People who work at a traditional credenza run out of room for books and files. They need a desk hutch: an upper unit that stands on the rear of the desk, against the wall, with a closed cupboard at each side and an open bay between for books and display. The desk below must stay usable for a monitor and papers. Desk and bay both need light, from lamps that a seated user doesn't see.

It stands on our credenza, which has classical detail in chestnut-brown wood and a top of 1830 x 610 mm. Flush with the top's rear edge are two solid wood uprights, 40 mm wide, centred 1620 mm apart. Walls have studs every 406 mm. The 120 V outlet is below desk height. Rooms are heated, at 30 to 60 % humidity.

We sell 400 a year, in a few batches, at an upper-middle price. We are a case-furniture maker with solid-wood and panel machining, pressing, bending, turning and finishing. We buy board, timber, glass, metalwork, plastics, hardware and electrics.

| Need | Target |
|---|---|
| Width overall | within the desk top, 1830 mm |
| Depth overall | at most 440 mm |
| Height | at most 1450 mm |
| Clear height, middle / sides | at least 460 / 400 mm |
| Desk width free of uprights | at least 1350 mm |
| Mass, empty | at most 75 kg |
| Books on every level | 30 kg a metre, sag at most 3 mm |
| Movable shelves | over 80 mm or more, no tools |
| Door opening | at least 110° |
| Door gaps, all year | 1.5 to 3.5 mm |
| Pull to open | 10 to 35 N |
| Push at the handle of a fully open door | 100 N, no damage |
| Forward pull at the top | 200 N, no tipping |
| Cord passage at the desk | at least 25 x 750 mm |
| Voltage in the furniture | at most 30 V |

**Design reasoning**

**What the books and the seasons do**

1. *Book load.* At 30 kg a metre, a centre shelf 0.67 m long carries 200 N, and each cupboard shelf or floor 135 N. The wall between cupboard and bay takes half of two centre shelves and half of two cupboard levels: 100 + 100 + 67.5 + 67.5 = 335 N.
2. *Wood movement.* Between 30 and 60 % humidity, wood moisture swings by about 4.5 points. Cherry moves about 0.25 % a point across its grain, so 1.1 % in all. Wide glued parts are therefore veneered plywood. Narrow and moulded parts are solid cherry, stained chestnut.

**Hanging two cupboards over a free desk**

3. *Only the ends, the posts with their plinths and the back stand on the desk.* Partitions that ran down to it would be simpler, but would leave 670 mm between them, against the 1350 asked. They stop 459 mm up, which leaves 1522 mm free between the front posts.
4. *What the partitions hang from.* The 18 mm top alone won't do. With 335 N at 470 mm from each end of a 1628 mm span, and 8000 MPa for plywood, it sags 335·470·(3·1628² − 4·470²)/(24·8000·139 500) = 42 mm. A cherry top rail, 124 x 22 mm on edge and with 10 000 MPa, brings the same sum to 1.3 mm by itself. At the rear, 6 mm sheets glued to a frame make a beam 1281 mm deep. That back also keeps the case square, since the front is open below the cupboards.
5. *Board thickness.* The movable centre shelf, 18 mm thick and about 296 mm deep, sags 5·200·665³/(384·8000·144 000) = 0.7 mm. At 12 mm it would be 2.2 mm, and creep, which roughly doubles sag, would break the 3 mm limit.
6. *Movable shelves.* Each rests on four angle supports with 5 mm pins, at three heights 48 mm apart. Recesses 3 mm deep drop over the supports, so a shelf can't slide off. Holes are 10 mm deep in an 18 mm partition, so the rows on its two faces are staggered by 24 mm.

**Doors that keep their gap**

7. *Frame and panel.* A plain solid door 403 mm wide would move 4.5 mm, where a gap may vary by only 2. A frame with two 36 mm stiles moves 0.8 mm, or 0.4 if quarter-sawn. The raised panel, 350 mm wide, moves 3.9 mm and floats unglued in grooves that leave it 5.4 mm. Its moulding is glued to the frame only. At a door's top and knob side, up to 160 mm of wood moves. Plain-sawn, a gap hung at 2.5 mm would run from 1.6 to 3.4 over the year, which leaves 0.1 mm for error in hanging, too little for fixed hinges. Top rail, posts and door frames are therefore quarter-sawn cherry, which is dearer but moves 160 · 4.5 · 0.13 % = 0.9 mm. They are worked, and the doors hung, at about 45 % humidity, the middle of the range.
8. *Hanging and holding.* Each door sits inside its opening on two 60 mm loose-pin butt hinges, 526 mm apart. A magnetic catch rated at 3 kg is stop and hold. Strike and knob share one upright line, so the pull is about 3 · 9.81 = 29 N.
9. *Where an open door stops.* A stay would limit the swing gently, but takes cupboard space and adds hardware. I let the door meet the edge of the block above the pilaster, at 127.6°. The price is leverage: the knob is 386 mm from the hinge pin and the block's edge 16 mm, so a push is multiplied by 24. The hinge can't bear that, so each door must have a stay after all, halting it past 110° but short of the block. Its reach, its screws and its pull on the hinges are to be worked out for 100 N at the knob.

**A front that belongs to the credenza**

10. *Pilasters.* Each post carries a plinth, a rounded pilaster, a capital and two equal collars. Dowels locate the three large pieces.
11. *Crown.* One section, 103 mm high and 40 mm out, serves all seven lengths, so one set of cutters is enough. It steps round the capitals and ends 23.5 mm above the doors.
12. *Valance.* An arched board hides the upper lamp from the room and from a seated user, though not from one who leans in over the desk and looks steeply up. It is glued to the top rail but not at its ends, so the two can swell together.

**Light, cords and staying put**

13. *Lamps.* A 6 W bar hangs under the fixed shelf, behind a 46 mm rail, and a 3 W bar under the top, behind top rail and valance. Each ends 32 mm behind the wood that hides it. A low seated eye, 380 mm above the desk and over its front edge, is 302 mm from the back of that wood. The lamps hang 141 mm above the valance's edge and 16 mm above the rail's. At their level, that eye sees only what lies more than 141·302/(1139 − 380) = 56 mm behind the valance, or 16·302/(522 − 380) = 34 mm behind the rail. A puck in the middle of the top would show, and so would a lower bar set 31 mm further back. Both run on 12 V from a 12 W supply in the wall outlet, so no mains enters the woodwork.
14. *Cords.* The lowest back rail has a notch 29 mm high and 864 mm wide. Only 16 mm of rail remains above it, so it relies on the glued sheet behind.
15. *Anchoring.* Unanchored, at about 64 kg on a 350 mm deep footing, it tips at roughly 64·9.81·175/1310 = 84 N at the top. Two straps go to the studs. The 230 mm between a strap's holes reaches a stud up to 203 mm to the side and still comes out above the top. Two steel plates, 1619 mm apart, tie the hutch to the credenza's uprights. They ship on the back and move down by two holes on site.

**Making 400 a year**

Router programs and jigs pay at this volume; dies and moulds don't.

- *Plywood case parts, shelves and back sheets:* sawn or routed, housed and bored. Housings are 8 mm deep and leave 10; routed inside corners are rounded.
- *Cherry posts, rails and stiles:* planed, grooved, tongued or half-lapped. Posts, front stiles and door frames get 2 mm eased front edges.
- *Valance and cord notch:* routed outlines.
- *Crown, door, end and back mouldings:* run in lengths with a flat back, then mitred. Short crown pieces are parted from the clamped stick.
- *Raised panels:* edge-glued, routed, and finished before framing, so that shrinkage shows no bare wood.
- *Finish:* stain and lacquer, with glue faces masked.
- *Bought:* hinges, door stays, zinc knobs, catches, supports, dowels, screws, lamps, dimmer, supply, grommets, straps and plates.

**Order of assembly**

1. Join the fixed shelf, partitions and cupboard floors. Add the top with six screws, then the ends.
2. Glue on the shelf rail, stiles, lower rails, top rail, valance and posts.
3. Glue up the back frame with its sheets and beads; fix it with 18 screws.
4. Fit dowels, plinths, pilasters, capitals and collars, then the crown and end mouldings.
5. Build each door round its finished panel.
6. Lacquer, then fit knobs, hinges, catches, supports, lamps and anchors.
7. Lay in the shelves, hang the doors, drop in the hinge pins and fix the stays.
8. On site, fix to desk and wall.

**Check against the brief**

The door stays and a lamp for the lower bay are not yet in the model that follows, and hold up its release.

| Target | Verdict |
|---|---|
| Width | Met: 1744 mm over the crown |
| Depth | Met: 390 mm, 399 with the leads behind |
| Height | Met: 1310 mm |
| Clear height | Met: 522 and 459 mm |
| Free desk width | Met: 1522 mm |
| Mass | About 64 kg by estimate; to be weighed |
| Books and sag | Met by calculation: 0.7 mm between the ends of the longest shelves, about double with creep |
| Movable shelves | Met: 96 mm, by hand |
| Door opening | Met as drawn: 127.6°. The stay, once chosen, must still let the door pass 110° |
| Door gaps | By calculation 2.5 mm as hung and 2.0 to 3.0 over the year, which leaves 0.5 mm for error in hanging; to be tested. Not yet shown with books in: the top rail's sag, about 1.0 mm above the door's knob side for the rail alone, also closes the gap there. It must be worked out with back and crown helping, and the rail stiffened if it takes more than is left |
| Pull to open | About 29 N by rating; to be tested |
| 100 N on an open door | Missed: the upper hinge leaf is estimated to bend from about 30 N |
| 200 N forward pull | To be tested: straps that lie along the wall are pulled harder than the load itself. The forces on straps, plates and their screws are to be worked out first |
| Cord passage | Met: 25 mm high over 837 mm |
| Voltage | Met: 12 V |
| Lamps out of a seated user's sight | Met by sight lines, for an eye 380 mm or more above the desk's front edge. The lower lamp still shows to someone who leans in low over the desk, and the upper one to someone who leans in and looks steeply up |
| Light on desk and bay | Desk and upper bay have a lamp each. Missed in the lower bay: the movable shelf lies under the upper lamp and shades it. That level needs a lamp of its own, and a supply to suit |
| Price | Not costed; parts and labour must be added up before release |

**Trade-offs I accept**

- The cupboard space that the door stays take.
- The top rail is glued across the posts' grain over 124 mm, which even quarter-sawn moves 0.7 mm with the seasons and strains that joint.
- An empty movable shelf can tip if its front edge is pressed hard, as it reaches 31 to 34 mm in front of its pins.
- The joining plates only suit a desk with wood where our credenza has it.

design.py (build123d, millimetres) builds the pieces and their assembly, and ends with product, the parts list, where each made piece names the folder of its shop programs. Its other words: bodies: what moves as one, the first standing still; joins: how the copies of a body hold; joints: a tree, each at 0 in the pose drawn; holds_by: the pair that keeps a setting, or hand, or load; stops: copies that meet at the end of a range; cables: drawn only; order: each copy with the way it comes from, and how far; show: about six seconds of the product at work; beside: lies by the product; carries: the load of its use; yearly: how many are made in a year; spec: the ratings, loads, sizes and flows of such a product. Part 1 of 2:

FILE: design.py
"""Desk hutch: two cupboards with raised-panel doors, an open bay between them, pilasters and a coved crown."""
import math

from build123d import *


# Case. x = 0 is the middle, y = 0 the face of the front frame, z = 0 the desk.
HEIGHT, HALF, DEPTH = 1310, 832, 330
BOARD = 18  # plywood, bought veneered and calibrated to +-0.2; the band on its bare edges is not drawn
FRONT = 22  # thickness of posts and rails
EASE = 2  # radius of the front edges
BAY = 335  # half the open bay
POST = 71
STILE = 36  # depth of the stiles beside the bay
UNDER, HEAD = 459, 1186  # underside of the cupboards, top of the door openings
SHELF_TOP, APRON = 568, 46  # fixed shelf and its rail
HOUSE, TONGUE, FIT = 8, 6, 0.2  # depth of housings, thickness of tongues, their play
NOTCH_END, NOTCH_R = 56, 6.5  # the housed tongues start behind the stiles
CASE_PLAY, STILE_PLAY = 1, 0.5  # a side, for the plywood's thickness: back and top rail between the ends, stiles between the boards
INSIDE, JAMB, OPENING = HALF - BOARD, BAY + BOARD, HALF - POST
SILL, CEILING, CHEEK = UNDER + BOARD, HEIGHT - BOARD, (BOARD - TONGUE) / 2
SHELF_UNDER, CUPBOARD_X = SHELF_TOP - BOARD, (JAMB + INSIDE) / 2

# Valance
ARCH_TOP, EAR_Z, EAR, ARCH_R = 1139, 1091, 30, 70
BEAD, QUIRK, BEAD_R = 5, 3, 3  # edge bead of valance and shelf rail, and the groove beside it

# Pilasters and crown
BLOCK, PROUD, PLINTH, CAPITAL_Z = 66, 20, 32, 1112  # width and thickness of plinth and capital, and where they end
COLLAR, COLLAR_BEAD, COLLAR_R, COLLAR_IN, COLLAR_STEP = 14, 8, 3, 1, 5
PILASTER, PILASTER_T, PILASTER_R = 54, 14, 12
CROWN, OVERHANG, CAP = 103, 40, 16
PILASTER_X, PILASTER_Z = HALF - BLOCK / 2, PLINTH + COLLAR
FIELD_W, FIELD_H, FIELD_Z = 246, 1114, 605  # moulded field on each end
DOWEL, DOWEL_L, DOWEL_IN = 6, 25, 9
PLINTH_DOWELS, PILASTER_DOWELS, CAPITAL_DOWELS = [16], [156, 572, 988], [1132, 1164]

# Back: a half-lapped frame with beads, on three sheets
SHEET, RIB = 6, 15  # thickness of the sheets and of the frame
MUNTIN, BACK_STILE = (338, 372), (798, INSIDE + HOUSE - CASE_PLAY)  # from and to, in x
BOTTOM_RAIL, SIDE_RAIL, MID_RAIL, HEAD_RAIL = (0, 45), (417, 490), (502, 560), (1138, HEIGHT)  # from and to, in z
CORD_NOTCH, CORD_HALF, CORD_R = 29, 432, 28
SEAM = 356  # where the sheets meet
REAR = DEPTH - SHEET - RIB
SIDE_FIELD, LOW_FIELD = (BACK_STILE[0] - MUNTIN[1], SIDE_RAIL[0] - BOTTOM_RAIL[1]), (2 * MUNTIN[0], MID_RAIL[0] - BOTTOM_RAIL[1])
HIGH_FIELD = (2 * MUNTIN[0], HEAD_RAIL[0] - MID_RAIL[1])

# Screws, as (diameter, length)
CASE_SCREW, HINGE_SCREW, STRIKE_SCREW, PAN_SCREW, KNOB_SCREW = (3.5, 40), (3.5, 20), (3, 12), (2.9, 13), (4, 30)
POST_SCREW, CATCH_SCREW, ANCHOR_SCREW, WALL_SCREW = (3.5, 30), (2.9, 16), (4.2, 19), (4.2, 50)
ANCHOR_HEAD = (8, 3.5, 3.4)  # anchor and wall screws: the head across and high, and the point's length
CLEAR, PAN_CLEAR, WIDE_CLEAR, PILOT, SMALL_PILOT, WIDE_PILOT, PILOT_DEPTH = 4, 3.4, 4.5, 2.5, 2, 3, 12
WASHER, LOCK_WASHER = (12, 4.3, 1), (7.6, 4.1, 0.9)  # ISO 7093 and DIN 127 B, M4: outside, bore, thickness
TOP_SCREWS_Y, SHEET_SCREWS = (80, 170, 260), (-120, 120)
MUNTIN_SCREW_X, MUNTIN_SCREWS_Z = 345, (620, 780, 940, 1100)
TOP_Z, FLOOR_Z, PARTITION_X = HEIGHT - BOARD / 2, UNDER + BOARD / 2, BAY + BOARD / 2
HEAD_SCREWS_X = [mid + x for mid in (-CUPBOARD_X, 0, CUPBOARD_X) for x in SHEET_SCREWS]
BACK_PILOT, TOP_PILOT = CASE_SCREW[1] - SHEET - RIB + 2, CASE_SCREW[1] - BOARD + HOUSE + 2

# Loose shelves, on 5 mm supports
PIN, PIN_DEPTH, PIN_Z, PIN_PITCH = 5, 10, 856, 48
BAY_ROWS, BAY_SHELF_Y = (56, 296), 25
CUPBOARD_ROWS, CUPBOARD_SHELF_Y = (80, 272), 46
SHELF_PLAY, LEDGE = 2.5, 6  # at the ends and back; from the pin down to the support's ledge
SEAT_W, SEAT_L, SEAT_DEPTH = 12, 18, 3  # recesses that drop over the ledges, so that a shelf can't slide
BAY_CORNER, CUPBOARD_CORNER = 7, MUNTIN[1] - JAMB  # the rear corners are notched round the back's frame
LOOSE_Z = PIN_Z - LEDGE - SEAT_DEPTH
BAY_SHELF, CUPBOARD_SHELF = 2 * (BAY - SHELF_PLAY), INSIDE - JAMB - 2 * SHELF_PLAY

# Doors
GAP, DOOR_T, DOOR_FRAME = 2.5, 20, 36
GROOVE, PANEL_Y = 12, 9
PANEL_PLAY, SWELL = 0.5, 2.5  # the panel's room at each end, and at each side, across its grain
FIELD_IN, MOULDING = 55, 21  # from the frame to the raised field, and the moulding's width
BEVEL = FIELD_IN - MOULDING - SWELL  # it ends on a flat, which slides under the moulding
KNOB_D, KNOB_H, KNOB_Z = 35, 28, 851
FOOT_D, FOOT_H, NECK_D, NECK_TOP, RIM, RIM_R, DOME_D, DOME_QUIRK = 18, 2, 10, 9, (17, 23), 2, 27, 1
DOME_R = (DOME_D**2 / 4 + (KNOB_H - RIM[1]) ** 2) / (2 * (KNOB_H - RIM[1]))
KNOB_THREAD = 12  # M4
DOOR_X, DOOR_Z, DOOR_H = (JAMB + OPENING) / 2, (SILL + HEAD) / 2, HEAD - SILL - 2 * GAP
LIGHT_W, LIGHT_H = OPENING - JAMB - 2 * GAP - 2 * DOOR_FRAME, DOOR_H - 2 * DOOR_FRAME  # inside the door's frame
KNOB_X = JAMB + GAP + DOOR_FRAME / 2

# Loose-pin butt hinge 60 x 40 x 1.5 with ball tips
HINGE_L, LEAF_W, LEAF_T, KNUCKLE, HINGE_PIN, TIP, MID_KNUCKLE = 60, 20, 1.5, 6.5, 3.5, 7.5, 30
LEAF_HOLE, LEAF_SINK, LEAF_HOLE_Y, LEAF_HOLES = 4, 7.4, 13, (-21, 0, 21)
HINGE_X, HINGE_Y, HINGE_OFF = OPENING - GAP / 2, -4, 263
RECESS, HINGES_Z = (KNUCKLE - GAP) / 2, (DOOR_Z - HINGE_OFF, DOOR_Z + HINGE_OFF)
ARRIS = Vector(HALF - BLOCK + EASE - HINGE_X, EASE - PROUD - HINGE_Y)  # the capital's eased edge, seen from the hinge pin
SWING = 90 + math.degrees(math.atan2(ARRIS.X, -ARRIS.Y) + math.asin(-(HINGE_Y + EASE) / ARRIS.length))  # the door opens until it meets that edge

# Wall straps and joining plates, as (length, width, thickness), and their screws in the back
STRAP, STRAP_HOLES, STRAP_AT = (250, 20, 1.5), (0, 230), (CUPBOARD_X, 1270)
PLATE, PLATE_HOLES, PLATE_AT = (150, 20, 2), (0, 32, 98, 130), (sum(BACK_STILE) / 2, 54)
PLATE_SCREWS = [(PLATE_AT[0], PLATE_AT[1] + z) for z in PLATE_HOLES]
ANCHOR_PILOT, WALL_SCREWS_X = ANCHOR_SCREW[1] - SHEET - 1, (700, 720)

# Magnetic catch 40 x 13 on a block
CATCH_L, CATCH_H, CATCH_BODY, CATCH_EAR, CATCH_SLOTS, POLES, POLE_OUT = 40, 13, 20, 3, (-15, 15), 7.5, 0.8
STRIKE_L, STRIKE_W, STRIKE_T, STRIKE_HOLES = 30, 12, 1.2, (-11.5, 11.5)
CATCH_Z, CATCH_BLOCK, CATCH_BLOCK_W = 780, 80, 22
CATCH_X, CATCH_Y, SLOT_Y = KNOB_X - CATCH_H / 2, DOOR_T + STRIKE_T, (CATCH_H + POLE_OUT) / 2

# Lighting kit, 12 V
BAR_L, BAY_BAR_L, DIMMER_L, DIMMER_X, KIT_W, KIT_T, KIT_EAR, KIT_HOLE = 400, 200, 50, 265, 30, 12, 3, 7
BAR_Y = FRONT + 2 + KIT_W / 2  # both bars hang close behind a rail, out of a seated user's sight
LEAD_HOLE, LOW_LEAD, HIGH_LEAD = 25, (DIMMER_X, 535), (0, 1270)
GROMMET_FLANGE, GROMMET_T, GROMMET_L, GROMMET_BORE, GROMMET_RIB = 32, 2.5, 12.5, 20.6, 1
SUPPLY, SUPPLY_X, SUPPLY_Y, BOOT_D, BOOT_L = (70, 45, 30), 620, 365, 8, 15
CLIP_W, CLIP_Y, CLIP_SCREW_X, CORE, GRIP = 10, 270, 12, 1.8, 0.3  # a clip squeezes the twin leads against the board
KIT_SCREWS = [(x + s * (length / 2 + KIT_HOLE), BAR_Y) for x, length in ((0, BAR_L), (DIMMER_X, DIMMER_L)) for s in (-1, 1)] + [(DIMMER_X + CLIP_SCREW_X, CLIP_Y)]
BAY_BAR_SCREWS = [(s * (BAY_BAR_L / 2 + KIT_HOLE), BAR_Y) for s in (-1, 1)] + [(CLIP_SCREW_X, CLIP_Y)]

CUT = Mode.SUBTRACT
LEFT, RIGHT, FORE, AFT, DOWN, UP = (-1, 0, 0), (1, 0, 0), (0, -1, 0), (0, 1, 0), (0, 0, -1), (0, 0, 1)


def span(width, middle=0):
    return middle - width / 2, middle + width / 2


def facing(way, *place):
    return Plane(place, z_dir=way).location


def block(x, y, z, mode=Mode.ADD):
    """A box between the two sizes of x, of y and of z."""
    with Locations((min(x), min(y), min(z))):
        Box(abs(x[1] - x[0]), abs(y[1] - y[0]), abs(z[1] - z[0]), align=Align.MIN, mode=mode)


def holes(face, places, d, depth, sink=None):
    """Holes in the face that looks that way."""
    with Locations(*[facing(face, *place) for place in places]):
        if sink:
            CounterSinkHole(d / 2, sink / 2, depth, counter_sink_angle=90)
        else:
            Hole(d / 2, depth)


def front_edges(part):
    return part.edges().group_by(Axis.Y)[0]


def pin_holes(face, x, rows):
    holes(face, [(x, y, PIN_Z + k * PIN_PITCH) for y in rows for k in (-1, 0, 1)], PIN, PIN_DEPTH)


def hinge_recess(face, x, z, thickness, screw_length):
    floor = x - face[0] * RECESS
    block((x, floor), (0, thickness), span(HINGE_L + 2 * FIT, z), CUT)
    holes(face, [(floor, HINGE_Y + LEAF_HOLE_Y, z + k) for k in LEAF_HOLES], PILOT, screw_length - LEAF_T / 2, LEAF_SINK - 2 * LEAF_T)


# ---- Case

def make_right_end():
    with BuildPart() as end:
        y = (FRONT - HOUSE, DEPTH)
        block((0, BOARD), y, (0, HEIGHT))
        block((0, HOUSE), y, (FLOOR_Z, SILL + FIT), CUT)  # housing for the floor
        block((0, HOUSE), y, (CEILING, HEIGHT), CUT)  # rebate for the top
        block((0, HOUSE), (REAR, DEPTH), (0, HEIGHT), CUT)  # rebate for the back
        pin_holes(LEFT, 0, CUPBOARD_ROWS)
    return end.part


def make_left_end():
    return mirror(make_right_end(), Plane.YZ)


def make_right_partition():
    with BuildPart() as partition:
        y, z = (STILE, REAR), (UNDER, CEILING + HOUSE)
        block((0, BOARD), y, z)
        block((CHEEK, CHEEK + TONGUE + FIT), (STILE, STILE + HOUSE + FIT), z, CUT)  # groove for the stile
        block((0, HOUSE), y, (SHELF_TOP - BOARD / 2, SHELF_TOP + FIT), CUT)  # housing for the fixed shelf
        block((BOARD - HOUSE, BOARD), y, (FLOOR_Z, SILL + FIT), CUT)  # housing for the floor
        pin_holes(LEFT, 0, BAY_ROWS)
        pin_holes(RIGHT, BOARD, CUPBOARD_ROWS)
        holes(UP, [(BOARD / 2, at, z[1]) for at in TOP_SCREWS_Y], PILOT, TOP_PILOT)
        holes(AFT, [(MUNTIN_SCREW_X - BAY, REAR, at) for at in MUNTIN_SCREWS_Z], PILOT, BACK_PILOT)
    return partition.part


def make_left_partition():
    return mirror(make_right_partition(), Plane.YZ)


def make_top():
    with BuildPart() as top:
        block(span(2 * (INSIDE + HOUSE)), (FRONT, REAR), (0, BOARD))
        for x in (-PARTITION_X, PARTITION_X):
            block(span(BOARD + FIT, x), (FRONT, REAR), (0, HOUSE), CUT)
            holes(UP, [(x, y, BOARD) for y in TOP_SCREWS_Y], CLEAR, BOARD, 2 * CASE_SCREW[0])
        holes(AFT, [(x, REAR, BOARD / 2) for x in HEAD_SCREWS_X], PILOT, BACK_PILOT)
        holes(DOWN, [(x, y, 0) for x, y in BAY_BAR_SCREWS], SMALL_PILOT, PILOT_DEPTH)
    return top.part


def deck(width):
    """A fixed board with a barefaced tongue at each end and a groove for its front rail."""
    with BuildPart() as board:
        with BuildSketch():
            with Locations((0, REAR)):
                Rectangle(width - 2 * STILE_PLAY, REAR - FRONT, align=(Align.CENTER, Align.MAX))
                Rectangle(width + 2 * HOUSE, REAR - NOTCH_END, align=(Align.CENTER, Align.MAX))
            fillet(vertices().group_by(Axis.Y)[1].sort_by(Axis.X)[1:3], NOTCH_R)
        extrude(amount=BOARD)
        for s in (-1, 1):
            block((s * width / 2, s * (width / 2 + HOUSE)), (FRONT, REAR), (0, BOARD / 2), CUT)
        block(span(width), (FRONT, FRONT + HOUSE + FIT), (CHEEK, CHEEK + TONGUE + FIT), CUT)
    return board.part


def make_floor():
    with BuildPart() as floor:
        add(deck(INSIDE - JAMB))
        holes(AFT, [(x, REAR, BOARD / 2) for x in SHEET_SCREWS], PILOT, BACK_PILOT)
    return floor.part


def make_fixed_shelf():
    with BuildPart() as shelf:
        add(deck(2 * BAY))
        holes(DOWN, [(x, y, 0) for x, y in KIT_SCREWS], SMALL_PILOT, PILOT_DEPTH)
    return shelf.part


def loose_shelf(width, front, rows, corner):
    """It reaches the back sheet, and has a recess underneath for each support."""
    with BuildPart() as shelf:
        depth = REAR - SHELF_PLAY - front - FRONT
        with BuildSketch():
            with Locations((0, FRONT)):
                Rectangle(width, depth, align=(Align.CENTER, Align.MIN))
                Rectangle(width - 2 * corner, depth + RIB, align=(Align.CENTER, Align.MIN))
            fillet(vertices().group_by(Axis.Y)[1].sort_by(Axis.X)[1:3], NOTCH_R)
        extrude(amount=BOARD)
        block(span(width), (FRONT, FRONT + HOUSE + FIT), (CHEEK, CHEEK + TONGUE + FIT), CUT)
        with BuildSketch():
            with Locations(*[(x, y - front) for x in span(width) for y in rows]):
                SlotOverall(2 * SEAT_L, SEAT_W)
        extrude(amount=SEAT_DEPTH, mode=CUT)
    return shelf.part


def make_bay_shelf():
    return loose_shelf(BAY_SHELF, BAY_SHELF_Y, BAY_ROWS, BAY_CORNER)


def make_cupboard_shelf():
    return loose_shelf(CUPBOARD_SHELF, CUPBOARD_SHELF_Y, CUPBOARD_ROWS, CUPBOARD_CORNER)


# ---- Front frame

def lipping(length):
    with BuildPart() as strip:
        block(span(length), (0, FRONT), (0, BOARD))
        fillet(front_edges(strip).filter_by(Axis.X), EASE)
        block(span(length), (FRONT, FRONT + HOUSE), (CHEEK, CHEEK + TONGUE))
    return strip.part


def make_bay_lipping():
    return lipping(BAY_SHELF)


def make_cupboard_lipping():
    return lipping(CUPBOARD_SHELF)


def make_lower_rail():
    return lipping(OPENING - JAMB)


def make_shelf_rail():
    with BuildPart() as rail:
        x, foot = span(2 * BAY), BOARD - APRON
        block(x, (0, FRONT), (foot, BOARD))
        fillet(front_edges(rail).sort_by(Axis.Z)[0], BEAD_R)
        fillet(front_edges(rail).sort_by(Axis.Z)[-1], EASE)
        block(x, (0, QUIRK), (foot + BEAD, foot + BEAD + QUIRK), CUT)
        block(x, (FRONT, FRONT + HOUSE), (CHEEK, CHEEK + TONGUE))
    return rail.part


def make_inner_stile():
    with BuildPart() as stile:
        z = (UNDER, CEILING + HOUSE)
        block(span(BOARD), (0, STILE), z)
        fillet(front_edges(stile).filter_by(Axis.Z), EASE)
        block(span(TONGUE), (STILE, STILE + HOUSE), z)
        block(span(BOARD), (0, FRONT), (HEAD, z[1]), CUT)  # it runs on behind the top rail
    return stile.part


def make_top_rail():
    with BuildPart() as rail:
        block(span(2 * OPENING), (0, FRONT), (0, HEIGHT - HEAD))
        block(span(2 * (INSIDE - CASE_PLAY)), (FRONT - HOUSE, FRONT), (0, HEIGHT - HEAD))  # lapped behind the posts
    return rail.part


def arch(wider=0):
    """The opening under the valance, seen from the front; z = 0 is the foot of its ears."""
    rise = ARCH_TOP - EAR_Z
    centre, low = BAY - EAR - math.sqrt(ARCH_R**2 - (ARCH_R - rise) ** 2), rise - ARCH_R
    r = ARCH_R + wider
    ear = centre + math.sqrt(r**2 - (wider - low) ** 2)
    with BuildSketch(Plane.XZ) as opening:
        with BuildLine():
            Polyline((0, -EAR), (BAY + EAR, -EAR), (BAY + EAR, wider), (ear, wider))
            RadiusArc((ear, wider), (centre, low + r), -r)
            Line((centre, low + r), (0, low + r))
            mirror(about=Plane.YZ)
        make_face()
    return opening.sketch


def make_valance():
    """It hangs from the top rail; its ends stay unglued, so that the two can swell together."""
    with BuildPart() as valance:
        block(span(2 * BAY), (0, FRONT), (0, HEAD - EAR_Z))
        extrude(arch(), FRONT, dir=AFT, mode=CUT)
        fillet([e for e in front_edges(valance) if abs(e.center().X) < BAY - 1 and e.center().Z < HEAD - EAR_Z - 1], BEAD_R)
        extrude(arch(BEAD + QUIRK) - arch(BEAD), QUIRK, dir=AFT, mode=CUT)
    return valance.part


def make_right_post():
    with BuildPart() as post:
        block((0, POST), (0, FRONT), (0, HEIGHT))
        fillet(front_edges(post).filter_by(Axis.Z), EASE)
        block((POST - BOARD, POST), (FRONT - HOUSE, FRONT), (0, HEIGHT), CUT)  # rebate for the end
        block((0, POST), (FRONT - HOUSE, FRONT), (HEAD, HEIGHT), CUT)  # lap for the top rail
        for z in HINGES_Z:
            hinge_recess(LEFT, 0, z, FRONT, POST_SCREW[1])
        dowels = PLINTH_DOWELS + PILASTER_DOWELS + CAPITAL_DOWELS
        holes(FORE, [(PILASTER_X - OPENING, 0, z) for z in dowels], DOWEL, DOWEL_L - DOWEL_IN + 1)
    return post.part


def make_left_post():
    return mirror(make_right_post(), Plane.YZ)


def make_catch_block():
    with BuildPart() as stop:
        block(span(CATCH_BLOCK), (0, CATCH_BLOCK_W), (JAMB - CATCH_X, 0))
        holes(UP, [(x, SLOT_Y, 0) for x in CATCH_SLOTS], SMALL_PILOT, CATCH_X - JAMB)
    return stop.part


# ---- Pilasters

def make_pilaster():
    with BuildPart() as pilaster:
        block(span(PILASTER), (-PILASTER_T, 0), (0, CAPITAL_Z - COLLAR - PILASTER_Z))
        fillet(front_edges(pilaster).filter_by(Axis.Z), PILASTER_R)
        holes(AFT, [(0, 0, z - PILASTER_Z) for z in PILASTER_DOWELS], DOWEL, DOWEL_IN + 1)
    return pilaster.part


def make_plinth():
    with BuildPart() as plinth:
        block(span(BLOCK), (-PROUD, 0), (0, PLINTH))
        fillet(front_edges(plinth).sort_by(Axis.Z)[1:], EASE)
        holes(AFT, [(0, 0, z) for z in PLINTH_DOWELS], DOWEL, DOWEL_IN + 1)
    return plinth.part


def make_capital():
    with BuildPart() as capital:
        block(span(BLOCK), (-PROUD, 0), (0, HEIGHT - CAPITAL_Z))  # its upper half backs the crown
        fillet(front_edges(capital).sort_by(Axis.Z)[:-1], EASE)
        holes(AFT, [(0, 0, z - CAPITAL_Z) for z in CAPITAL_DOWELS], DOWEL, DOWEL_IN + 1)
    return capital.part


def make_collar():
    """The bead and step at each end of a pilaster."""
    with BuildPart() as collar:
        block(span(BLOCK - 2 * COLLAR_IN), (COLLAR_IN - PROUD, 0), (0, COLLAR_BEAD))
        fillet([e for e in collar.edges().filter_by(Plane.XY) if e.center().Y < -1], COLLAR_R)
        block(span(BLOCK - 2 * COLLAR_STEP), (COLLAR_STEP - PROUD, 0), (COLLAR_BEAD, COLLAR))
    return collar.part


# ---- Mouldings. A section is a run of corners (y, z); a pair of points in it is an arc through the first to the second.

CROWN_SECTION = [(0, 0), (5, 0), (5, 6), ((6.5, 10), (10, 12)), (10, 14), (12, 14), ((16.5, 18.5), (12, 23)), (12, 26),
                 ((16, 57), (34, 85)), (34, CROWN - CAP), (OVERHANG, CROWN - CAP), (OVERHANG, CROWN), (0, CROWN)]
DOOR_SECTION = [(0, 0), (0, PANEL_Y), ((3.5, 11.5), (7, PANEL_Y)), (9, PANEL_Y), (9, 7.5), ((11.5, 5.5), (15, 5)), ((19, 4), (MOULDING, 1.5)), (MOULDING, 0)]

END_SECTION = [(0, 0), (0, 3), ((5, 8), (10, 5.5)), (12, 5.5), ((15, 3.5), (19, 3)), (22, 3), (22, 0)]
BEAD_SECTION = [(0, 0), (0, 13.5), ((5.5, 11.5), (8, 6)), (8, 0)]
OUTSIDE, SQUARE, INWARD = 1, 0, -1  # how an end is mitred


def profile(corners):
    with BuildSketch() as section:
        with BuildLine():
            at = corners[0]
            for to in corners[1:] + corners[:1]:
                at = (ThreePointArc(at, *to) if isinstance(to[0], tuple) else Line(at, to)) @ 1
        make_face()
    return section.sketch


def moulding(corners, length, start=INWARD, end=INWARD):
    """A length along x, measured at y = 0."""
    with BuildPart() as stick:
        extrude(Plane.YZ * profile(corners), length / 2 + 2 * OVERHANG, both=True)
        split(bisect_by=Plane((-length / 2, 0, 0), z_dir=(1, start, 0)))
        split(bisect_by=Plane((length / 2, 0, 0), z_dir=(-1, end, 0)))
    return stick.part


def make_front_crown():
    return moulding(CROWN_SECTION, 2 * (HALF - BLOCK))


def make_corner_crown():
    return moulding(CROWN_SECTION, BLOCK, OUTSIDE, OUTSIDE)

def make_left_crown_step():
    return moulding(CROWN_SECTION, PROUD, INWARD, OUTSIDE)


def make_right_crown_step():
    return moulding(CROWN_SECTION, PROUD, OUTSIDE, INWARD)


def make_left_crown():
    return moulding(CROWN_SECTION, DEPTH + PROUD, OUTSIDE, SQUARE)


def make_right_crown():
    return moulding(CROWN_SECTION, DEPTH + PROUD, SQUARE, OUTSIDE)


def make_short_end_moulding():
    return moulding(END_SECTION, FIELD_W)


def make_long_end_moulding():
    return moulding(END_SECTION, FIELD_H)


def make_short_door_moulding():
    return moulding(DOOR_SECTION, LIGHT_W)


def make_long_door_moulding():
    return moulding(DOOR_SECTION, LIGHT_H)


def make_side_bead():
    return moulding(BEAD_SECTION, SIDE_FIELD[0])


def make_side_upright_bead():
    return moulding(BEAD_SECTION, SIDE_FIELD[1])


def make_centre_bead():
    return moulding(BEAD_SECTION, LOW_FIELD[0])


def make_low_upright_bead():
    return moulding(BEAD_SECTION, LOW_FIELD[1])


def make_high_upright_bead():
    return moulding(BEAD_SECTION, HIGH_FIELD[1])


def round_field(place, width, height, upright):
    """Where the two level, or the two upright, lengths of a mitred frame lie."""
    return [place * Rot(0, 0, turn + 90 * upright) * Pos(0, -(width if upright else height) / 2) for turn in (0, 180)]


# ---- Back. y = 0 is the face of its frame, x and z are those of the case.

BACK_HALF = (RIB / 2, RIB)  # the half laps


def with_play(between):
    return between[0] - FIT / 2, between[1] + FIT / 2


def long_rail(z):
    """Lapped behind the stiles and in front of the muntins."""
    with BuildPart() as rail:
        block(span(2 * BACK_STILE[0]), (0, RIB), z)
        block(span(2 * BACK_STILE[1]), BACK_HALF, z)
        for s in (-1, 1):
            block([s * x for x in with_play(MUNTIN)], BACK_HALF, z, CUT)
    return rail.part


def make_bottom_rail():
    with BuildPart() as rail:
        add(long_rail(BOTTOM_RAIL))
        with BuildSketch(Plane.XZ):
            RectangleRounded(2 * CORD_HALF, 2 * CORD_NOTCH, CORD_R)
        extrude(amount=-RIB, mode=CUT)
    return rail.part


def make_head_rail():
    with BuildPart() as rail:
        add(long_rail(HEAD_RAIL))
        holes(AFT, [(x, RIB, TOP_Z) for x in HEAD_SCREWS_X], CLEAR, RIB)
        holes(AFT, [(HIGH_LEAD[0], RIB, HIGH_LEAD[1])], LEAD_HOLE, RIB)
        holes(AFT, [(s * STRAP_AT[0], RIB, STRAP_AT[1]) for s in (-1, 1)], WIDE_PILOT, ANCHOR_PILOT)
    return rail.part


def make_mid_rail():
    with BuildPart() as rail:
        block(span(2 * MUNTIN[0]), (0, RIB), MID_RAIL)
        block(span(2 * MUNTIN[1]), BACK_HALF, MID_RAIL)
        holes(AFT, [(LOW_LEAD[0], RIB, LOW_LEAD[1])], LEAD_HOLE, RIB)
    return rail.part


def make_right_side_rail():
    with BuildPart() as rail:
        block((MUNTIN[1], BACK_STILE[0]), (0, RIB), SIDE_RAIL)
        block((MUNTIN[0], BACK_STILE[1]), BACK_HALF, SIDE_RAIL)
        holes(AFT, [(CUPBOARD_X + x, RIB, FLOOR_Z) for x in SHEET_SCREWS], CLEAR, RIB)
    return rail.part


def make_left_side_rail():
    return mirror(make_right_side_rail(), Plane.YZ)


def make_back_stile():
    with BuildPart() as stile:
        x = span(BACK_STILE[1] - BACK_STILE[0])
        block(x, (0, RIB), (0, HEIGHT))
        for z in (BOTTOM_RAIL, SIDE_RAIL, HEAD_RAIL):
            block(x, BACK_HALF, with_play(z), CUT)
        holes(AFT, [(0, RIB, z) for _, z in PLATE_SCREWS], WIDE_PILOT, ANCHOR_PILOT)
    return stile.part


def make_right_muntin():
    with BuildPart() as muntin:
        block(MUNTIN, (0, RIB), (BOTTOM_RAIL[1], HEAD_RAIL[0]))
        block(MUNTIN, BACK_HALF, (CORD_NOTCH, HEIGHT))
        for z in (SIDE_RAIL, MID_RAIL):
            block(MUNTIN, BACK_HALF, with_play(z), CUT)
        holes(AFT, [(MUNTIN_SCREW_X, RIB, z) for z in MUNTIN_SCREWS_Z], CLEAR, RIB)
    return muntin.part


def make_left_muntin():
    return mirror(make_right_muntin(), Plane.YZ)


CENTRE_SCREWS = [(s * MUNTIN_SCREW_X, z) for s in (-1, 1) for z in MUNTIN_SCREWS_Z] + [(x, TOP_Z) for x in SHEET_SCREWS]
SIDE_SCREWS = [(CUPBOARD_X + x, z) for x in SHEET_SCREWS for z in (FLOOR_Z, TOP_Z)]


def back_sheet(across, screws):
    with BuildPart() as sheet:
        block(across, (RIB, RIB + SHEET), (CORD_NOTCH, HEIGHT))
        holes(AFT, [(x, RIB + SHEET, z) for x, z in screws], CLEAR, SHEET, 2 * CASE_SCREW[0])
    return sheet.part


def make_centre_back():
    with BuildPart() as sheet:
        add(back_sheet(span(2 * SEAM), CENTRE_SCREWS))
        holes(AFT, [(x, RIB + SHEET, z) for x, z in (LOW_LEAD, HIGH_LEAD)], LEAD_HOLE, SHEET)
    return sheet.part


def make_right_back():
    with BuildPart() as sheet:
        add(back_sheet((SEAM, BACK_STILE[1]), SIDE_SCREWS))
        holes(AFT, [(x, RIB + SHEET, z) for x, z in (STRAP_AT, *PLATE_SCREWS)], WIDE_PILOT, SHEET)
    return sheet.part


def make_left_back():
    return mirror(make_right_back(), Plane.YZ)


# ---- Doors

PANEL_GROOVE = (PANEL_Y, PANEL_Y + TONGUE + FIT)


def door_stile():
    """x = 0 is its inner edge."""
    with BuildPart() as stile:
        block((0, DOOR_FRAME), (0, DOOR_T), span(DOOR_H))
        fillet(front_edges(stile).sort_by(Axis.X)[1:], EASE)
        block((0, GROOVE + FIT), PANEL_GROOVE, span(DOOR_H), CUT)
    return stile.part


def make_hinge_stile():
    with BuildPart() as stile:
        add(door_stile())
        for z in (-HINGE_OFF, HINGE_OFF):
            hinge_recess(RIGHT, DOOR_FRAME, z, DOOR_T, HINGE_SCREW[1])
    return stile.part


def make_left_knob_stile():
    with BuildPart() as stile:
        add(door_stile())
        holes(AFT, [(DOOR_FRAME / 2, DOOR_T, KNOB_Z - DOOR_Z)], WIDE_CLEAR, DOOR_T)
        holes(AFT, [(DOOR_FRAME / 2, DOOR_T, CATCH_Z - DOOR_Z + z) for z in STRIKE_HOLES], SMALL_PILOT, PILOT_DEPTH)
    return stile.part


def make_right_knob_stile():
    return mirror(make_left_knob_stile(), Plane.YZ)


def make_door_rail():
    with BuildPart() as rail:
        block(span(LIGHT_W), (0, DOOR_T), (0, DOOR_FRAME))
        fillet(front_edges(rail).sort_by(Axis.Z)[-1], EASE)
        block(span(LIGHT_W + 2 * GROOVE), (PANEL_Y, PANEL_Y + TONGUE), (0, DOOR_FRAME))  # stub tenons
        block(span(LIGHT_W + 2 * GROOVE), PANEL_GROOVE, (0, GROOVE + FIT), CUT)
    return rail.part


def make_raised_panel():  # edge-glued from narrow boards, whose glue lines are not drawn
    """Solid wood: it floats unglued in the frame's groove."""
    with BuildPart() as panel:
        block(span(LIGHT_W + 2 * (GROOVE - SWELL)), (PANEL_Y, PANEL_Y + TONGUE), span(LIGHT_H + 2 * (GROOVE - PANEL_PLAY)))
        for y, inset in ((PANEL_Y, FIELD_IN - BEVEL), (0, FIELD_IN)):
            with BuildSketch(Plane.XZ.offset(-y)):
                Rectangle(LIGHT_W - 2 * inset, LIGHT_H - 2 * inset)
        loft(ruled=True)
    return panel.part


# ---- Bought parts

def make_knob():
    with BuildPart() as knob:
        r, foot, neck, dome = KNOB_D / 2, FOOT_D / 2, NECK_D / 2, DOME_D / 2
        flare = RIM[0] - NECK_TOP
        with BuildSketch(Plane.XZ):
            with BuildLine():
                Polyline((0, KNOB_H), (0, 0), (foot, 0), (foot, FOOT_H))
                RadiusArc((foot, FOOT_H), (neck, FOOT_H + foot - neck), foot - neck)
                Line((neck, FOOT_H + foot - neck), (neck, NECK_TOP))
                RadiusArc((neck, NECK_TOP), (neck + flare, RIM[0]), flare)
                Polyline((neck + flare, RIM[0]), (r, RIM[0]), (r, RIM[1]), (dome, RIM[1]))
                RadiusArc((dome, RIM[1]), (0, KNOB_H), -DOME_R)
            make_face()
            fillet(vertices().group_by(Axis.X)[-1], RIM_R)
        revolve(axis=Axis.Z)
        holes(DOWN, [(0, 0, 0)], KNOB_SCREW[0], KNOB_THREAD)
        with Locations((0, 0, RIM[1])):
            Torus(dome + DOME_QUIRK / 2, DOME_QUIRK, mode=CUT)
    return knob.part


def hinge_leaf(side, knuckles):
    """Drawn shut, with the pin along z; each knuckle is given by its two ends."""
    with BuildPart() as leaf:
        x = (side * (KNUCKLE / 2 - LEAF_T), side * KNUCKLE / 2)
        block(x, (KNUCKLE / 2 + FIT, LEAF_W), span(HINGE_L))
        for z in knuckles:
            block(x, (0, KNUCKLE), z)
            with Locations((0, 0, sum(z) / 2)):
                Cylinder(KNUCKLE / 2, abs(z[1] - z[0]))
        Cylinder(HINGE_PIN / 2 + 0.05, HINGE_L, mode=CUT)
        holes((-side, 0, 0), [(x[0], LEAF_HOLE_Y, z) for z in LEAF_HOLES], LEAF_HOLE, LEAF_T, LEAF_SINK)
    return leaf.part


def ball_tip(way, shank, d):
    with BuildPart() as tip:
        with Locations((0, 0, way * (HINGE_L + TIP) / 2)):
            Cylinder(TIP / 2, TIP)
        fillet(tip.edges().filter_by(GeomType.CIRCLE), TIP / 2 - 0.25)
        with Locations((0, 0, way * (HINGE_L - shank + 1) / 2)):
            Cylinder(d / 2, shank + 1)
    return tip.part


def make_outer_leaf():
    return hinge_leaf(1, zip(span(MID_KNUCKLE), span(HINGE_L))) + ball_tip(-1, 3, HINGE_PIN + 0.2)


def make_inner_leaf():
    return hinge_leaf(-1, [span(MID_KNUCKLE - 2 * FIT)])


def make_hinge_pin():
    return ball_tip(1, HINGE_L - 4, HINGE_PIN)


def anchor_strip(length, width, thickness, places):
    """A strap or plate; it runs along x from its first hole."""
    with BuildPart() as strip:
        block(span(length, places[-1] / 2), span(width), (0, thickness))
        fillet(strip.edges().filter_by(Axis.Z), width / 4)
        holes(UP, [(x, 0, thickness) for x in places], WIDE_CLEAR, thickness)
    return strip.part


def washer(outside, bore, thickness):
    with BuildPart() as ring:
        with BuildSketch():
            Circle(outside / 2)
            Circle(bore / 2, mode=CUT)
        extrude(amount=thickness)
    return ring.part


def make_catch():
    with BuildPart() as housing:
        block(span(CATCH_L), (POLE_OUT, CATCH_H), (0, CATCH_EAR))
        block(span(CATCH_BODY), (POLE_OUT, CATCH_H), (0, CATCH_H))
        with BuildSketch():
            with Locations(*[(x, SLOT_Y) for x in CATCH_SLOTS]):
                SlotOverall(6, 3.5, rotation=90)
        extrude(amount=CATCH_EAR, mode=CUT)
        for z in span(POLES, CATCH_H / 2):
            block(span(CATCH_BODY - 4), (0, POLE_OUT), span(1.5, z))  # the magnet's pole plates
    return housing.part


def make_strike():
    with BuildPart() as strike:
        block(span(STRIKE_L), (-STRIKE_T, 0), span(STRIKE_W, CATCH_H / 2))
        fillet(strike.edges().filter_by(Axis.Y), 2)
        holes(AFT, [(x, 0, CATCH_H / 2) for x in STRIKE_HOLES], PAN_CLEAR, STRIKE_T, 2 * STRIKE_SCREW[0])
    return strike.part


def make_shelf_support():
    """An angle on a pin, which points to -x."""
    with BuildPart() as support:
        block((0, 2), span(10), (-LEDGE, 5))
        block((0, 14), span(10), (-LEDGE - 2, -LEDGE))
        with Locations(facing(LEFT, 0, 0, 0)):
            Cylinder((PIN - 0.05) / 2, PIN_DEPTH - 2, align=(Align.CENTER, Align.CENTER, Align.MIN))
    return support.part


def make_dowel():  # its flutes are left off
    with BuildPart() as dowel:
        Cylinder((DOWEL - 0.1) / 2, DOWEL_L)
        chamfer(dowel.edges().filter_by(GeomType.CIRCLE), 0.8)
    return dowel.part


def screw(d, length, head, point):
    """The head's corners run from the shank to the axis."""
    with BuildPart() as body:
        with BuildSketch(Plane.XZ):
            Polygon((0, -length), (0.15 if point else d / 2, -length), (d / 2, max(point, 1) - length), *head, align=None)
        revolve(axis=Axis.Z)
    return body.part


def wood_screw(d, length):
    return screw(d, length, [(d / 2, -d / 2), (d, 0), (0, 0)], 1.2 * d)


def pan_screw(d, length, head, high, point=0):
    return screw(d, length, [(d / 2, 0), (head / 2, 0), (head / 2, high / 2), (0.3 * head, high), (0, high)], point)


def light_fitting(length):
    """A slim case with an ear at each end; it hangs under z = 0."""
    with BuildPart() as case:
        block(span(length), span(KIT_W), (-KIT_T, 0))
        fillet(case.edges().filter_by(Axis.X).group_by(Axis.Z)[0], 4)
        block(span(length + 4 * KIT_HOLE), span(KIT_W / 2), (-KIT_EAR, 0))
        holes(UP, [(x, 0, 0) for x in span(length + 2 * KIT_HOLE)], PAN_CLEAR, KIT_EAR)
    return case.part


def make_cable_clip():
    with BuildPart() as clip:
        block((-CLIP_W, CLIP_SCREW_X + CLIP_W / 2), span(CLIP_W), (-KIT_EAR, 0))
        block(span(CLIP_W), span(CLIP_W), (GRIP - CORE, 0), CUT)
        holes(UP, [(CLIP_SCREW_X, 0, 0)], PAN_CLEAR, KIT_EAR)
    return clip.part


def make_grommet():
    with BuildPart() as sleeve:
        tube = (LEAD_HOLE - GROMMET_RIB) / 2
        Cylinder(GROMMET_FLANGE / 2, GROMMET_T, align=(Align.CENTER, Align.CENTER, Align.MIN))
        Cylinder(tube, GROMMET_L, align=(Align.CENTER, Align.CENTER, Align.MAX))
        with PolarLocations(tube, 12):  # the ribs centre it, and glue under the flange holds it
            Box(GROMMET_RIB, GROMMET_RIB, GROMMET_L - 2, align=(Align.CENTER, Align.CENTER, Align.MAX))
        Hole(GROMMET_BORE / 2)
        fillet(sleeve.edges().group_by(Axis.Z)[-1], GROMMET_T / 2)
    return sleeve.part


def make_power_supply():
    with BuildPart() as supply:
        block(span(SUPPLY[0]), span(SUPPLY[1]), (0, SUPPLY[2]))
        fillet(supply.edges(), 4)
        with Locations(facing(LEFT, -SUPPLY[0] / 2, 0, SUPPLY[2] / 2)):  # the lead's boot, on the end
            Cylinder(BOOT_D / 2, BOOT_L, align=(Align.CENTER, Align.CENTER, Align.MIN))
        for y in span(12.7):  # NEMA 1-15P blades
            block(span(6.35, 15), span(1.5, y), (SUPPLY[2], SUPPLY[2] + 16))
    return supply.part


if __name__ == "__main__":
    SIDES, CROWN_Z, BACK = (-1, 1), HEIGHT - CROWN, Pos(0, REAR, 0)
    ends = [Plane((s * HALF, DEPTH / 2, FIELD_Z), x_dir=AFT, z_dir=(s, 0, 0)).location for s in SIDES]
    doors = [Location((s * DOOR_X, PANEL_Y, DOOR_Z), (90, 0, 0)) for s in SIDES]
    sides = [Location((s * (MUNTIN[1] + SIDE_FIELD[0] / 2), REAR + RIB, BOTTOM_RAIL[1] + SIDE_FIELD[1] / 2), (90, 0, 0)) for s in SIDES]
    low = Location((0, REAR + RIB, BOTTOM_RAIL[1] + LOW_FIELD[1] / 2), (90, 0, 0))
    high = Location((0, REAR + RIB, MID_RAIL[1] + HIGH_FIELD[1] / 2), (90, 0, 0))
    hinges = [Pos(s * HINGE_X, HINGE_Y, z) for s in SIDES for z in HINGES_Z]
    catches = [Location((s * CATCH_X, CATCH_Y, CATCH_Z), (0, s * 90, 0)) for s in SIDES]
    walls = [(-BAY, 0, BAY_ROWS), (BAY, 180, BAY_ROWS), (-INSIDE, 0, CUPBOARD_ROWS), (-JAMB, 180, CUPBOARD_ROWS), (JAMB, 0, CUPBOARD_ROWS), (INSIDE, 180, CUPBOARD_ROWS)]
    back_screws = CENTRE_SCREWS + [(s * x, z) for s in SIDES for x, z in SIDE_SCREWS]
    head_x, leaf_holes = KNUCKLE / 2 - LEAF_T + LEAF_SINK / 2 - HINGE_SCREW[0], [z + k for z in HINGES_Z for k in LEAF_HOLES]
    case_screw, hinge_screw, post_screw, pan = wood_screw(*CASE_SCREW), wood_screw(*HINGE_SCREW), wood_screw(*POST_SCREW), pan_screw(*PAN_SCREW, 5.5, 2.4, 2.3)
    dowel, support, collar, anchor_screw = make_dowel(), make_shelf_support(), make_collar(), pan_screw(*ANCHOR_SCREW, *ANCHOR_HEAD)
    straps, plates = ([Plane((s * x, DEPTH, z), x_dir=way, z_dir=AFT).location for s in SIDES] for (x, z), way in ((STRAP_AT, DOWN), (PLATE_AT, UP)))
    behind_knobs = [facing(AFT, s * KNOB_X, DOOR_T, KNOB_Z) for s in SIDES]

    assembly = Compound(children=[
        Pos(-INSIDE, 0, 0) * make_left_end(),  # Left end-1
        Pos(INSIDE, 0, 0) * make_right_end(),  # Right end-1
        Pos(-BAY, 0, 0) * make_left_partition(),  # Left partition-1
        Pos(BAY, 0, 0) * make_right_partition(),  # Right partition-1
        Pos(0, 0, CEILING) * make_top(),  # Top-1
        *[Pos(s * CUPBOARD_X, 0, UNDER) * make_floor() for s in SIDES],  # Floor
        Pos(0, 0, SHELF_UNDER) * make_fixed_shelf(),  # Fixed shelf-1
        Pos(0, 0, SHELF_UNDER) * make_shelf_rail(),  # Shelf rail-1
        *[Pos(s * DOOR_X, 0, UNDER) * make_lower_rail() for s in SIDES],  # Lower rail
        *[Pos(s * PARTITION_X, 0, 0) * make_inner_stile() for s in SIDES],  # Inner stile
        Pos(0, 0, HEAD) * make_top_rail(),  # Top rail-1
        Pos(0, 0, EAR_Z) * make_valance(),  # Valance-1
        Pos(-OPENING, 0, 0) * make_left_post(),  # Left post-1
        Pos(OPENING, 0, 0) * make_right_post(),  # Right post-1

        *[Pos(s * PILASTER_X, 0, 0) * make_plinth() for s in SIDES],  # Plinth

        *[Pos(s * PILASTER_X, 0, PILASTER_Z) * make_pilaster() for s in SIDES],  # Pilaster
        *[Pos(s * PILASTER_X, 0, CAPITAL_Z) * make_capital() for s in SIDES],  # Capital
        *[Location((s * PILASTER_X, 0, z), (0, turn, 0)) * collar for s in SIDES for z, turn in ((PLINTH, 0), (CAPITAL_Z, 180))],  # Collar
        *[facing(AFT, s * PILASTER_X, DOWEL_L / 2 - DOWEL_IN, z) * dowel for s in SIDES for z in PLINTH_DOWELS + PILASTER_DOWELS + CAPITAL_DOWELS],  # Dowel
        Location((0, 0, CROWN_Z), (0, 0, 180)) * make_front_crown(),  # Front crown-1
        *[Location((s * PILASTER_X, -PROUD, CROWN_Z), (0, 0, 180)) * make_corner_crown() for s in SIDES],  # Corner crown
        Location((BLOCK - HALF, -PROUD / 2, CROWN_Z), (0, 0, -90)) * make_left_crown_step(),  # Left crown step-1
        Location((HALF - BLOCK, -PROUD / 2, CROWN_Z), (0, 0, 90)) * make_right_crown_step(),  # Right crown step-1
        Location((-HALF, (DEPTH - PROUD) / 2, CROWN_Z), (0, 0, 90)) * make_left_crown(),  # Left crown-1
        Location((HALF, (DEPTH - PROUD) / 2, CROWN_Z), (0, 0, -90)) * make_right_crown(),  # Right crown-1
        *[at * make_short_end_moulding() for end in ends for at in round_field(end, FIELD_W, FIELD_H, False)],  # Short end moulding
        *[at * make_long_end_moulding() for end in ends for at in round_field(end, FIELD_W, FIELD_H, True)],  # Long end moulding
        BACK * make_bottom_rail(),  # Bottom rail-1
        BACK * make_head_rail(),  # Head rail-1
        BACK * make_mid_rail(),  # Mid rail-1
        BACK * make_left_side_rail(),  # Left side rail-1
        BACK * make_right_side_rail(),  # Right side rail-1
        BACK * make_left_muntin(),  # Left muntin-1
        BACK * make_right_muntin(),  # Right muntin-1
        *[Pos(s * sum(BACK_STILE) / 2, REAR, 0) * make_back_stile() for s in SIDES],  # Back stile
        BACK * make_centre_back(),  # Centre back-1
        BACK * make_left_back(),  # Left back-1
        BACK * make_right_back(),  # Right back-1
        *[at * make_side_bead() for side in sides for at in round_field(side, *SIDE_FIELD, False)],  # Side bead
        *[at * make_side_upright_bead() for side in sides for at in round_field(side, *SIDE_FIELD, True)],  # Side upright bead
        *[at * make_centre_bead() for at in round_field(low, *LOW_FIELD, False) + round_field(high, *HIGH_FIELD, False)],  # Centre bead
        *[at * make_low_upright_bead() for at in round_field(low, *LOW_FIELD, True)],  # Low upright bead
        *[at * make_high_upright_bead() for at in round_field(high, *HIGH_FIELD, True)],  # High upright bead
        *[facing(UP, s * PARTITION_X, y, HEIGHT) * case_screw for s in SIDES for y in TOP_SCREWS_Y],  # Top screw
        *[facing(AFT, x, DEPTH, z) * case_screw for x, z in back_screws],  # Back screw
        Pos(0, BAY_SHELF_Y, LOOSE_Z) * make_bay_shelf(),  # Bay shelf-1
        Pos(0, BAY_SHELF_Y, LOOSE_Z) * make_bay_lipping(),  # Bay lipping-1
        *[Pos(s * CUPBOARD_X, CUPBOARD_SHELF_Y, LOOSE_Z) * make_cupboard_shelf() for s in SIDES],  # Cupboard shelf
        *[Pos(s * CUPBOARD_X, CUPBOARD_SHELF_Y, LOOSE_Z) * make_cupboard_lipping() for s in SIDES],  # Cupboard lipping
        *[Location((x, y, PIN_Z), (0, 0, turn)) * support for x, turn, rows in walls for y in rows],  # Shelf support
        *[Location((s * (DOOR_X + LIGHT_W / 2), 0, DOOR_Z), (0, 90 - s * 90, 0)) * make_hinge_stile() for s in SIDES],  # Hinge stile
        Pos(LIGHT_W / 2 - DOOR_X, 0, DOOR_Z) * make_left_knob_stile(),  # Left knob stile-1
        Pos(DOOR_X - LIGHT_W / 2, 0, DOOR_Z) * make_right_knob_stile(),  # Right knob stile-1
        *[Location((s * DOOR_X, 0, DOOR_Z + k * LIGHT_H / 2), (0, 90 - k * 90, 0)) * make_door_rail() for s in SIDES for k in SIDES],  # Door rail
        *[Pos(s * DOOR_X, 0, DOOR_Z) * make_raised_panel() for s in SIDES],  # Raised panel
        *[at * make_short_door_moulding() for door in doors for at in round_field(door, LIGHT_W, LIGHT_H, False)],  # Short door moulding
        *[at * make_long_door_moulding() for door in doors for at in round_field(door, LIGHT_W, LIGHT_H, True)],  # Long door moulding
        *[facing(FORE, s * KNOB_X, 0, KNOB_Z) * make_knob() for s in SIDES],  # Knob
        *[at * washer(*WASHER) for at in behind_knobs],  # Knob washer
        *[at * Pos(0, 0, WASHER[2]) * washer(*LOCK_WASHER) for at in behind_knobs],  # Lock washer
        *[at * Pos(0, 0, WASHER[2] + LOCK_WASHER[2]) * pan_screw(*KNOB_SCREW, 8, 3.1) for at in behind_knobs],  # Knob screw
        *[at * make_outer_leaf() for at in hinges],  # Outer leaf
        *[at * make_inner_leaf() for at in hinges],  # Inner leaf
        *[at * make_hinge_pin() for at in hinges],  # Hinge pin
        *[facing((s, 0, 0), s * (HINGE_X - head_x), HINGE_Y + LEAF_HOLE_Y, z) * hinge_screw for s in SIDES for z in leaf_holes],  # Hinge screw
        *[facing((-s, 0, 0), s * (HINGE_X + head_x), HINGE_Y + LEAF_HOLE_Y, z) * post_screw for s in SIDES for z in leaf_holes],  # Post screw
        *[at * make_catch_block() for at in catches],  # Catch block
        *[at * make_catch() for at in catches],  # Magnetic catch
        *[at * make_strike() for at in catches],  # Strike
        *[at * Pos(x, SLOT_Y, CATCH_EAR) * pan_screw(*CATCH_SCREW, 5.5, 2.4, 2.3) for at in catches for x in CATCH_SLOTS],  # Catch screw
        *[at * facing(AFT, x, 0, CATCH_H / 2) * wood_screw(*STRIKE_SCREW) for at in catches for x in STRIKE_HOLES],  # Strike screw
        Pos(0, BAR_Y, SHELF_UNDER) * light_fitting(BAR_L),  # LED task light-1
        Pos(DIMMER_X, BAR_Y, SHELF_UNDER) * light_fitting(DIMMER_L),  # Touch dimmer-1
        Pos(0, BAR_Y, CEILING) * light_fitting(BAY_BAR_L),  # LED bay light-1
        *[Pos(x, CLIP_Y, z) * make_cable_clip() for x, z in ((DIMMER_X, SHELF_UNDER), (0, CEILING))],  # Cable clip
        *[facing(DOWN, x, y, SHELF_UNDER - KIT_EAR) * pan for x, y in KIT_SCREWS],  # Light screw
        *[facing(DOWN, x, y, CEILING - KIT_EAR) * pan for x, y in BAY_BAR_SCREWS],  # Light screw
        *[facing(AFT, x, DEPTH, z) * make_grommet() for x, z in (LOW_LEAD, HIGH_LEAD)],  # Grommet
        Pos(SUPPLY_X, SUPPLY_Y, 0) * make_power_supply(),  # Power supply-1
        *[at * anchor_strip(*STRAP, STRAP_HOLES) for at in straps],  # Wall strap
        *[at * anchor_strip(*PLATE, PLATE_HOLES) for at in plates],  # Joining plate
        *[at * Pos(0, 0, STRAP[2]) * anchor_screw for at in straps],  # Anchor screw
        *[at * Pos(x, 0, PLATE[2]) * anchor_screw for at in plates for x in PLATE_HOLES],  # Anchor screw
        *[facing(AFT, x, SUPPLY_Y + WALL_SCREW[1] / 2, ANCHOR_HEAD[0] / 2) * pan_screw(*WALL_SCREW, *ANCHOR_HEAD) for x in WALL_SCREWS_X],  # Wall screw
    ])


def copies(name, first, last=None):
    return [f"{name}-{k}" for k in range(first, (last or first) + 1)]


def put(way, travel, *names):
    """Steps that bring these copies in one after the other, each from that way; a list goes in at once."""
    return [{"put": name if isinstance(name, list) else [name], "from": way, "travel": travel} for name in names]


def reach_in(move, *names):
    """The same for what is brought in through the front, and then set on a wall."""
    return [{"put": step["put"], "path": [move, (0, -DEPTH - PROUD - OVERHANG, 0)]} for step in put(FORE, 0, *names)]


def group(name, first, *steps):
    return [{"group": name, "steps": [{"put": [first]}, *sum(steps, [])]}]


def glue(piece, *others):
    return [[piece, other, "glue"] for other in others]


def door(n, side):
    """The copies of a door, its joins, and the steps that build and hang it. The mouldings are glued to the frame only."""
    out, back = (2 * n - 3, 0, 0), (3 - 2 * n, 0, 0)
    pair = lambda name: copies(name, 2 * n - 1, 2 * n)
    own, fixed = ("Outer leaf", "Inner leaf")[:: 3 - 2 * n]
    screws, post_screws = (copies(name, 6 * n - 5, 6 * n) for name in ("Hinge screw", "Post screw"))
    stile, knob_stile, rails = f"Hinge stile-{n}", f"{side} knob stile-1", pair("Door rail")
    mouldings, frame = pair("Short door moulding") + pair("Long door moulding"), rails + [knob_stile, stile][:: 3 - 2 * n]
    build = group(f"{side} door", f"Raised panel-{n}", put(DOWN, 30, rails[0]), put(UP, 30, rails[1]), put(out, 30, stile), put(back, 30, knob_stile),
                  put(FORE, 30, *mouldings, f"Knob-{n}"), put(AFT, 40, f"Knob washer-{n}", f"Lock washer-{n}", f"Knob screw-{n}", f"Strike-{n}", pair("Strike screw")),
                  put(out, 30, pair(own), screws))
    swung_in = {"put": [f"@{side} door"], "turn": {"at": [out[0] * HINGE_X, HINGE_Y, 0], "axis": [0, 0, out[0]], "angle": 90}, "from": FORE, "travel": 60}
    return {"copies": [name for step in build[0]["steps"] for name in step["put"]],
            "steps": put(back, 50, pair(fixed), post_screws) + build + [swung_in] + put(UP, HINGE_L, pair("Hinge pin")),
            "joins": glue(stile, *rails) + glue(knob_stile, *rails) + [[*two, "glue"] for two in zip(mouldings, frame)]}


def side_joins(n, side):
    end, partition, post = (f"{side} {name}-1" for name in ("end", "partition", "post"))
    muntin, rail, stile = f"{side} muntin-1", f"{side} side rail-1", f"Back stile-{n}"
    pair = lambda name: copies(name, 2 * n - 1, 2 * n)
    dowels = copies("Dowel", 6 * n - 5, 6 * n)
    return (glue(end, "Top-1", f"Floor-{n}", post, stile, f"{side} crown-1", *pair("Short end moulding"), *pair("Long end moulding"))
            + glue(partition, "Top-1", f"Floor-{n}", "Fixed shelf-1", f"Inner stile-{n}", f"Catch block-{n}")
            + glue(f"Inner stile-{n}", "Top rail-1", "Shelf rail-1", f"Catch block-{n}") + glue(f"Lower rail-{n}", f"Floor-{n}", f"Inner stile-{n}", post)
            + glue(post, "Top rail-1", f"Plinth-{n}", f"Pilaster-{n}", f"Capital-{n}", *pair("Collar"), *dowels)
            + glue(f"Plinth-{n}", dowels[0]) + glue(f"Pilaster-{n}", *dowels[1:4])
            + glue(f"Capital-{n}", *dowels[4:], f"Corner crown-{n}", f"{side} crown step-1")
            + glue(f"Corner crown-{n}", f"{side} crown-1", f"{side} crown step-1") + glue("Front crown-1", f"{side} crown step-1")
            + glue(muntin, "Bottom rail-1", "Head rail-1", "Mid rail-1", rail, "Centre back-1") + glue(stile, "Bottom rail-1", "Head rail-1", rail)
            + glue(f"{side} back-1", muntin, stile, rail, "Bottom rail-1", "Head rail-1", *pair("Side bead"), *pair("Side upright bead"))
            + glue(f"Cupboard shelf-{n}", f"Cupboard lipping-{n}"))
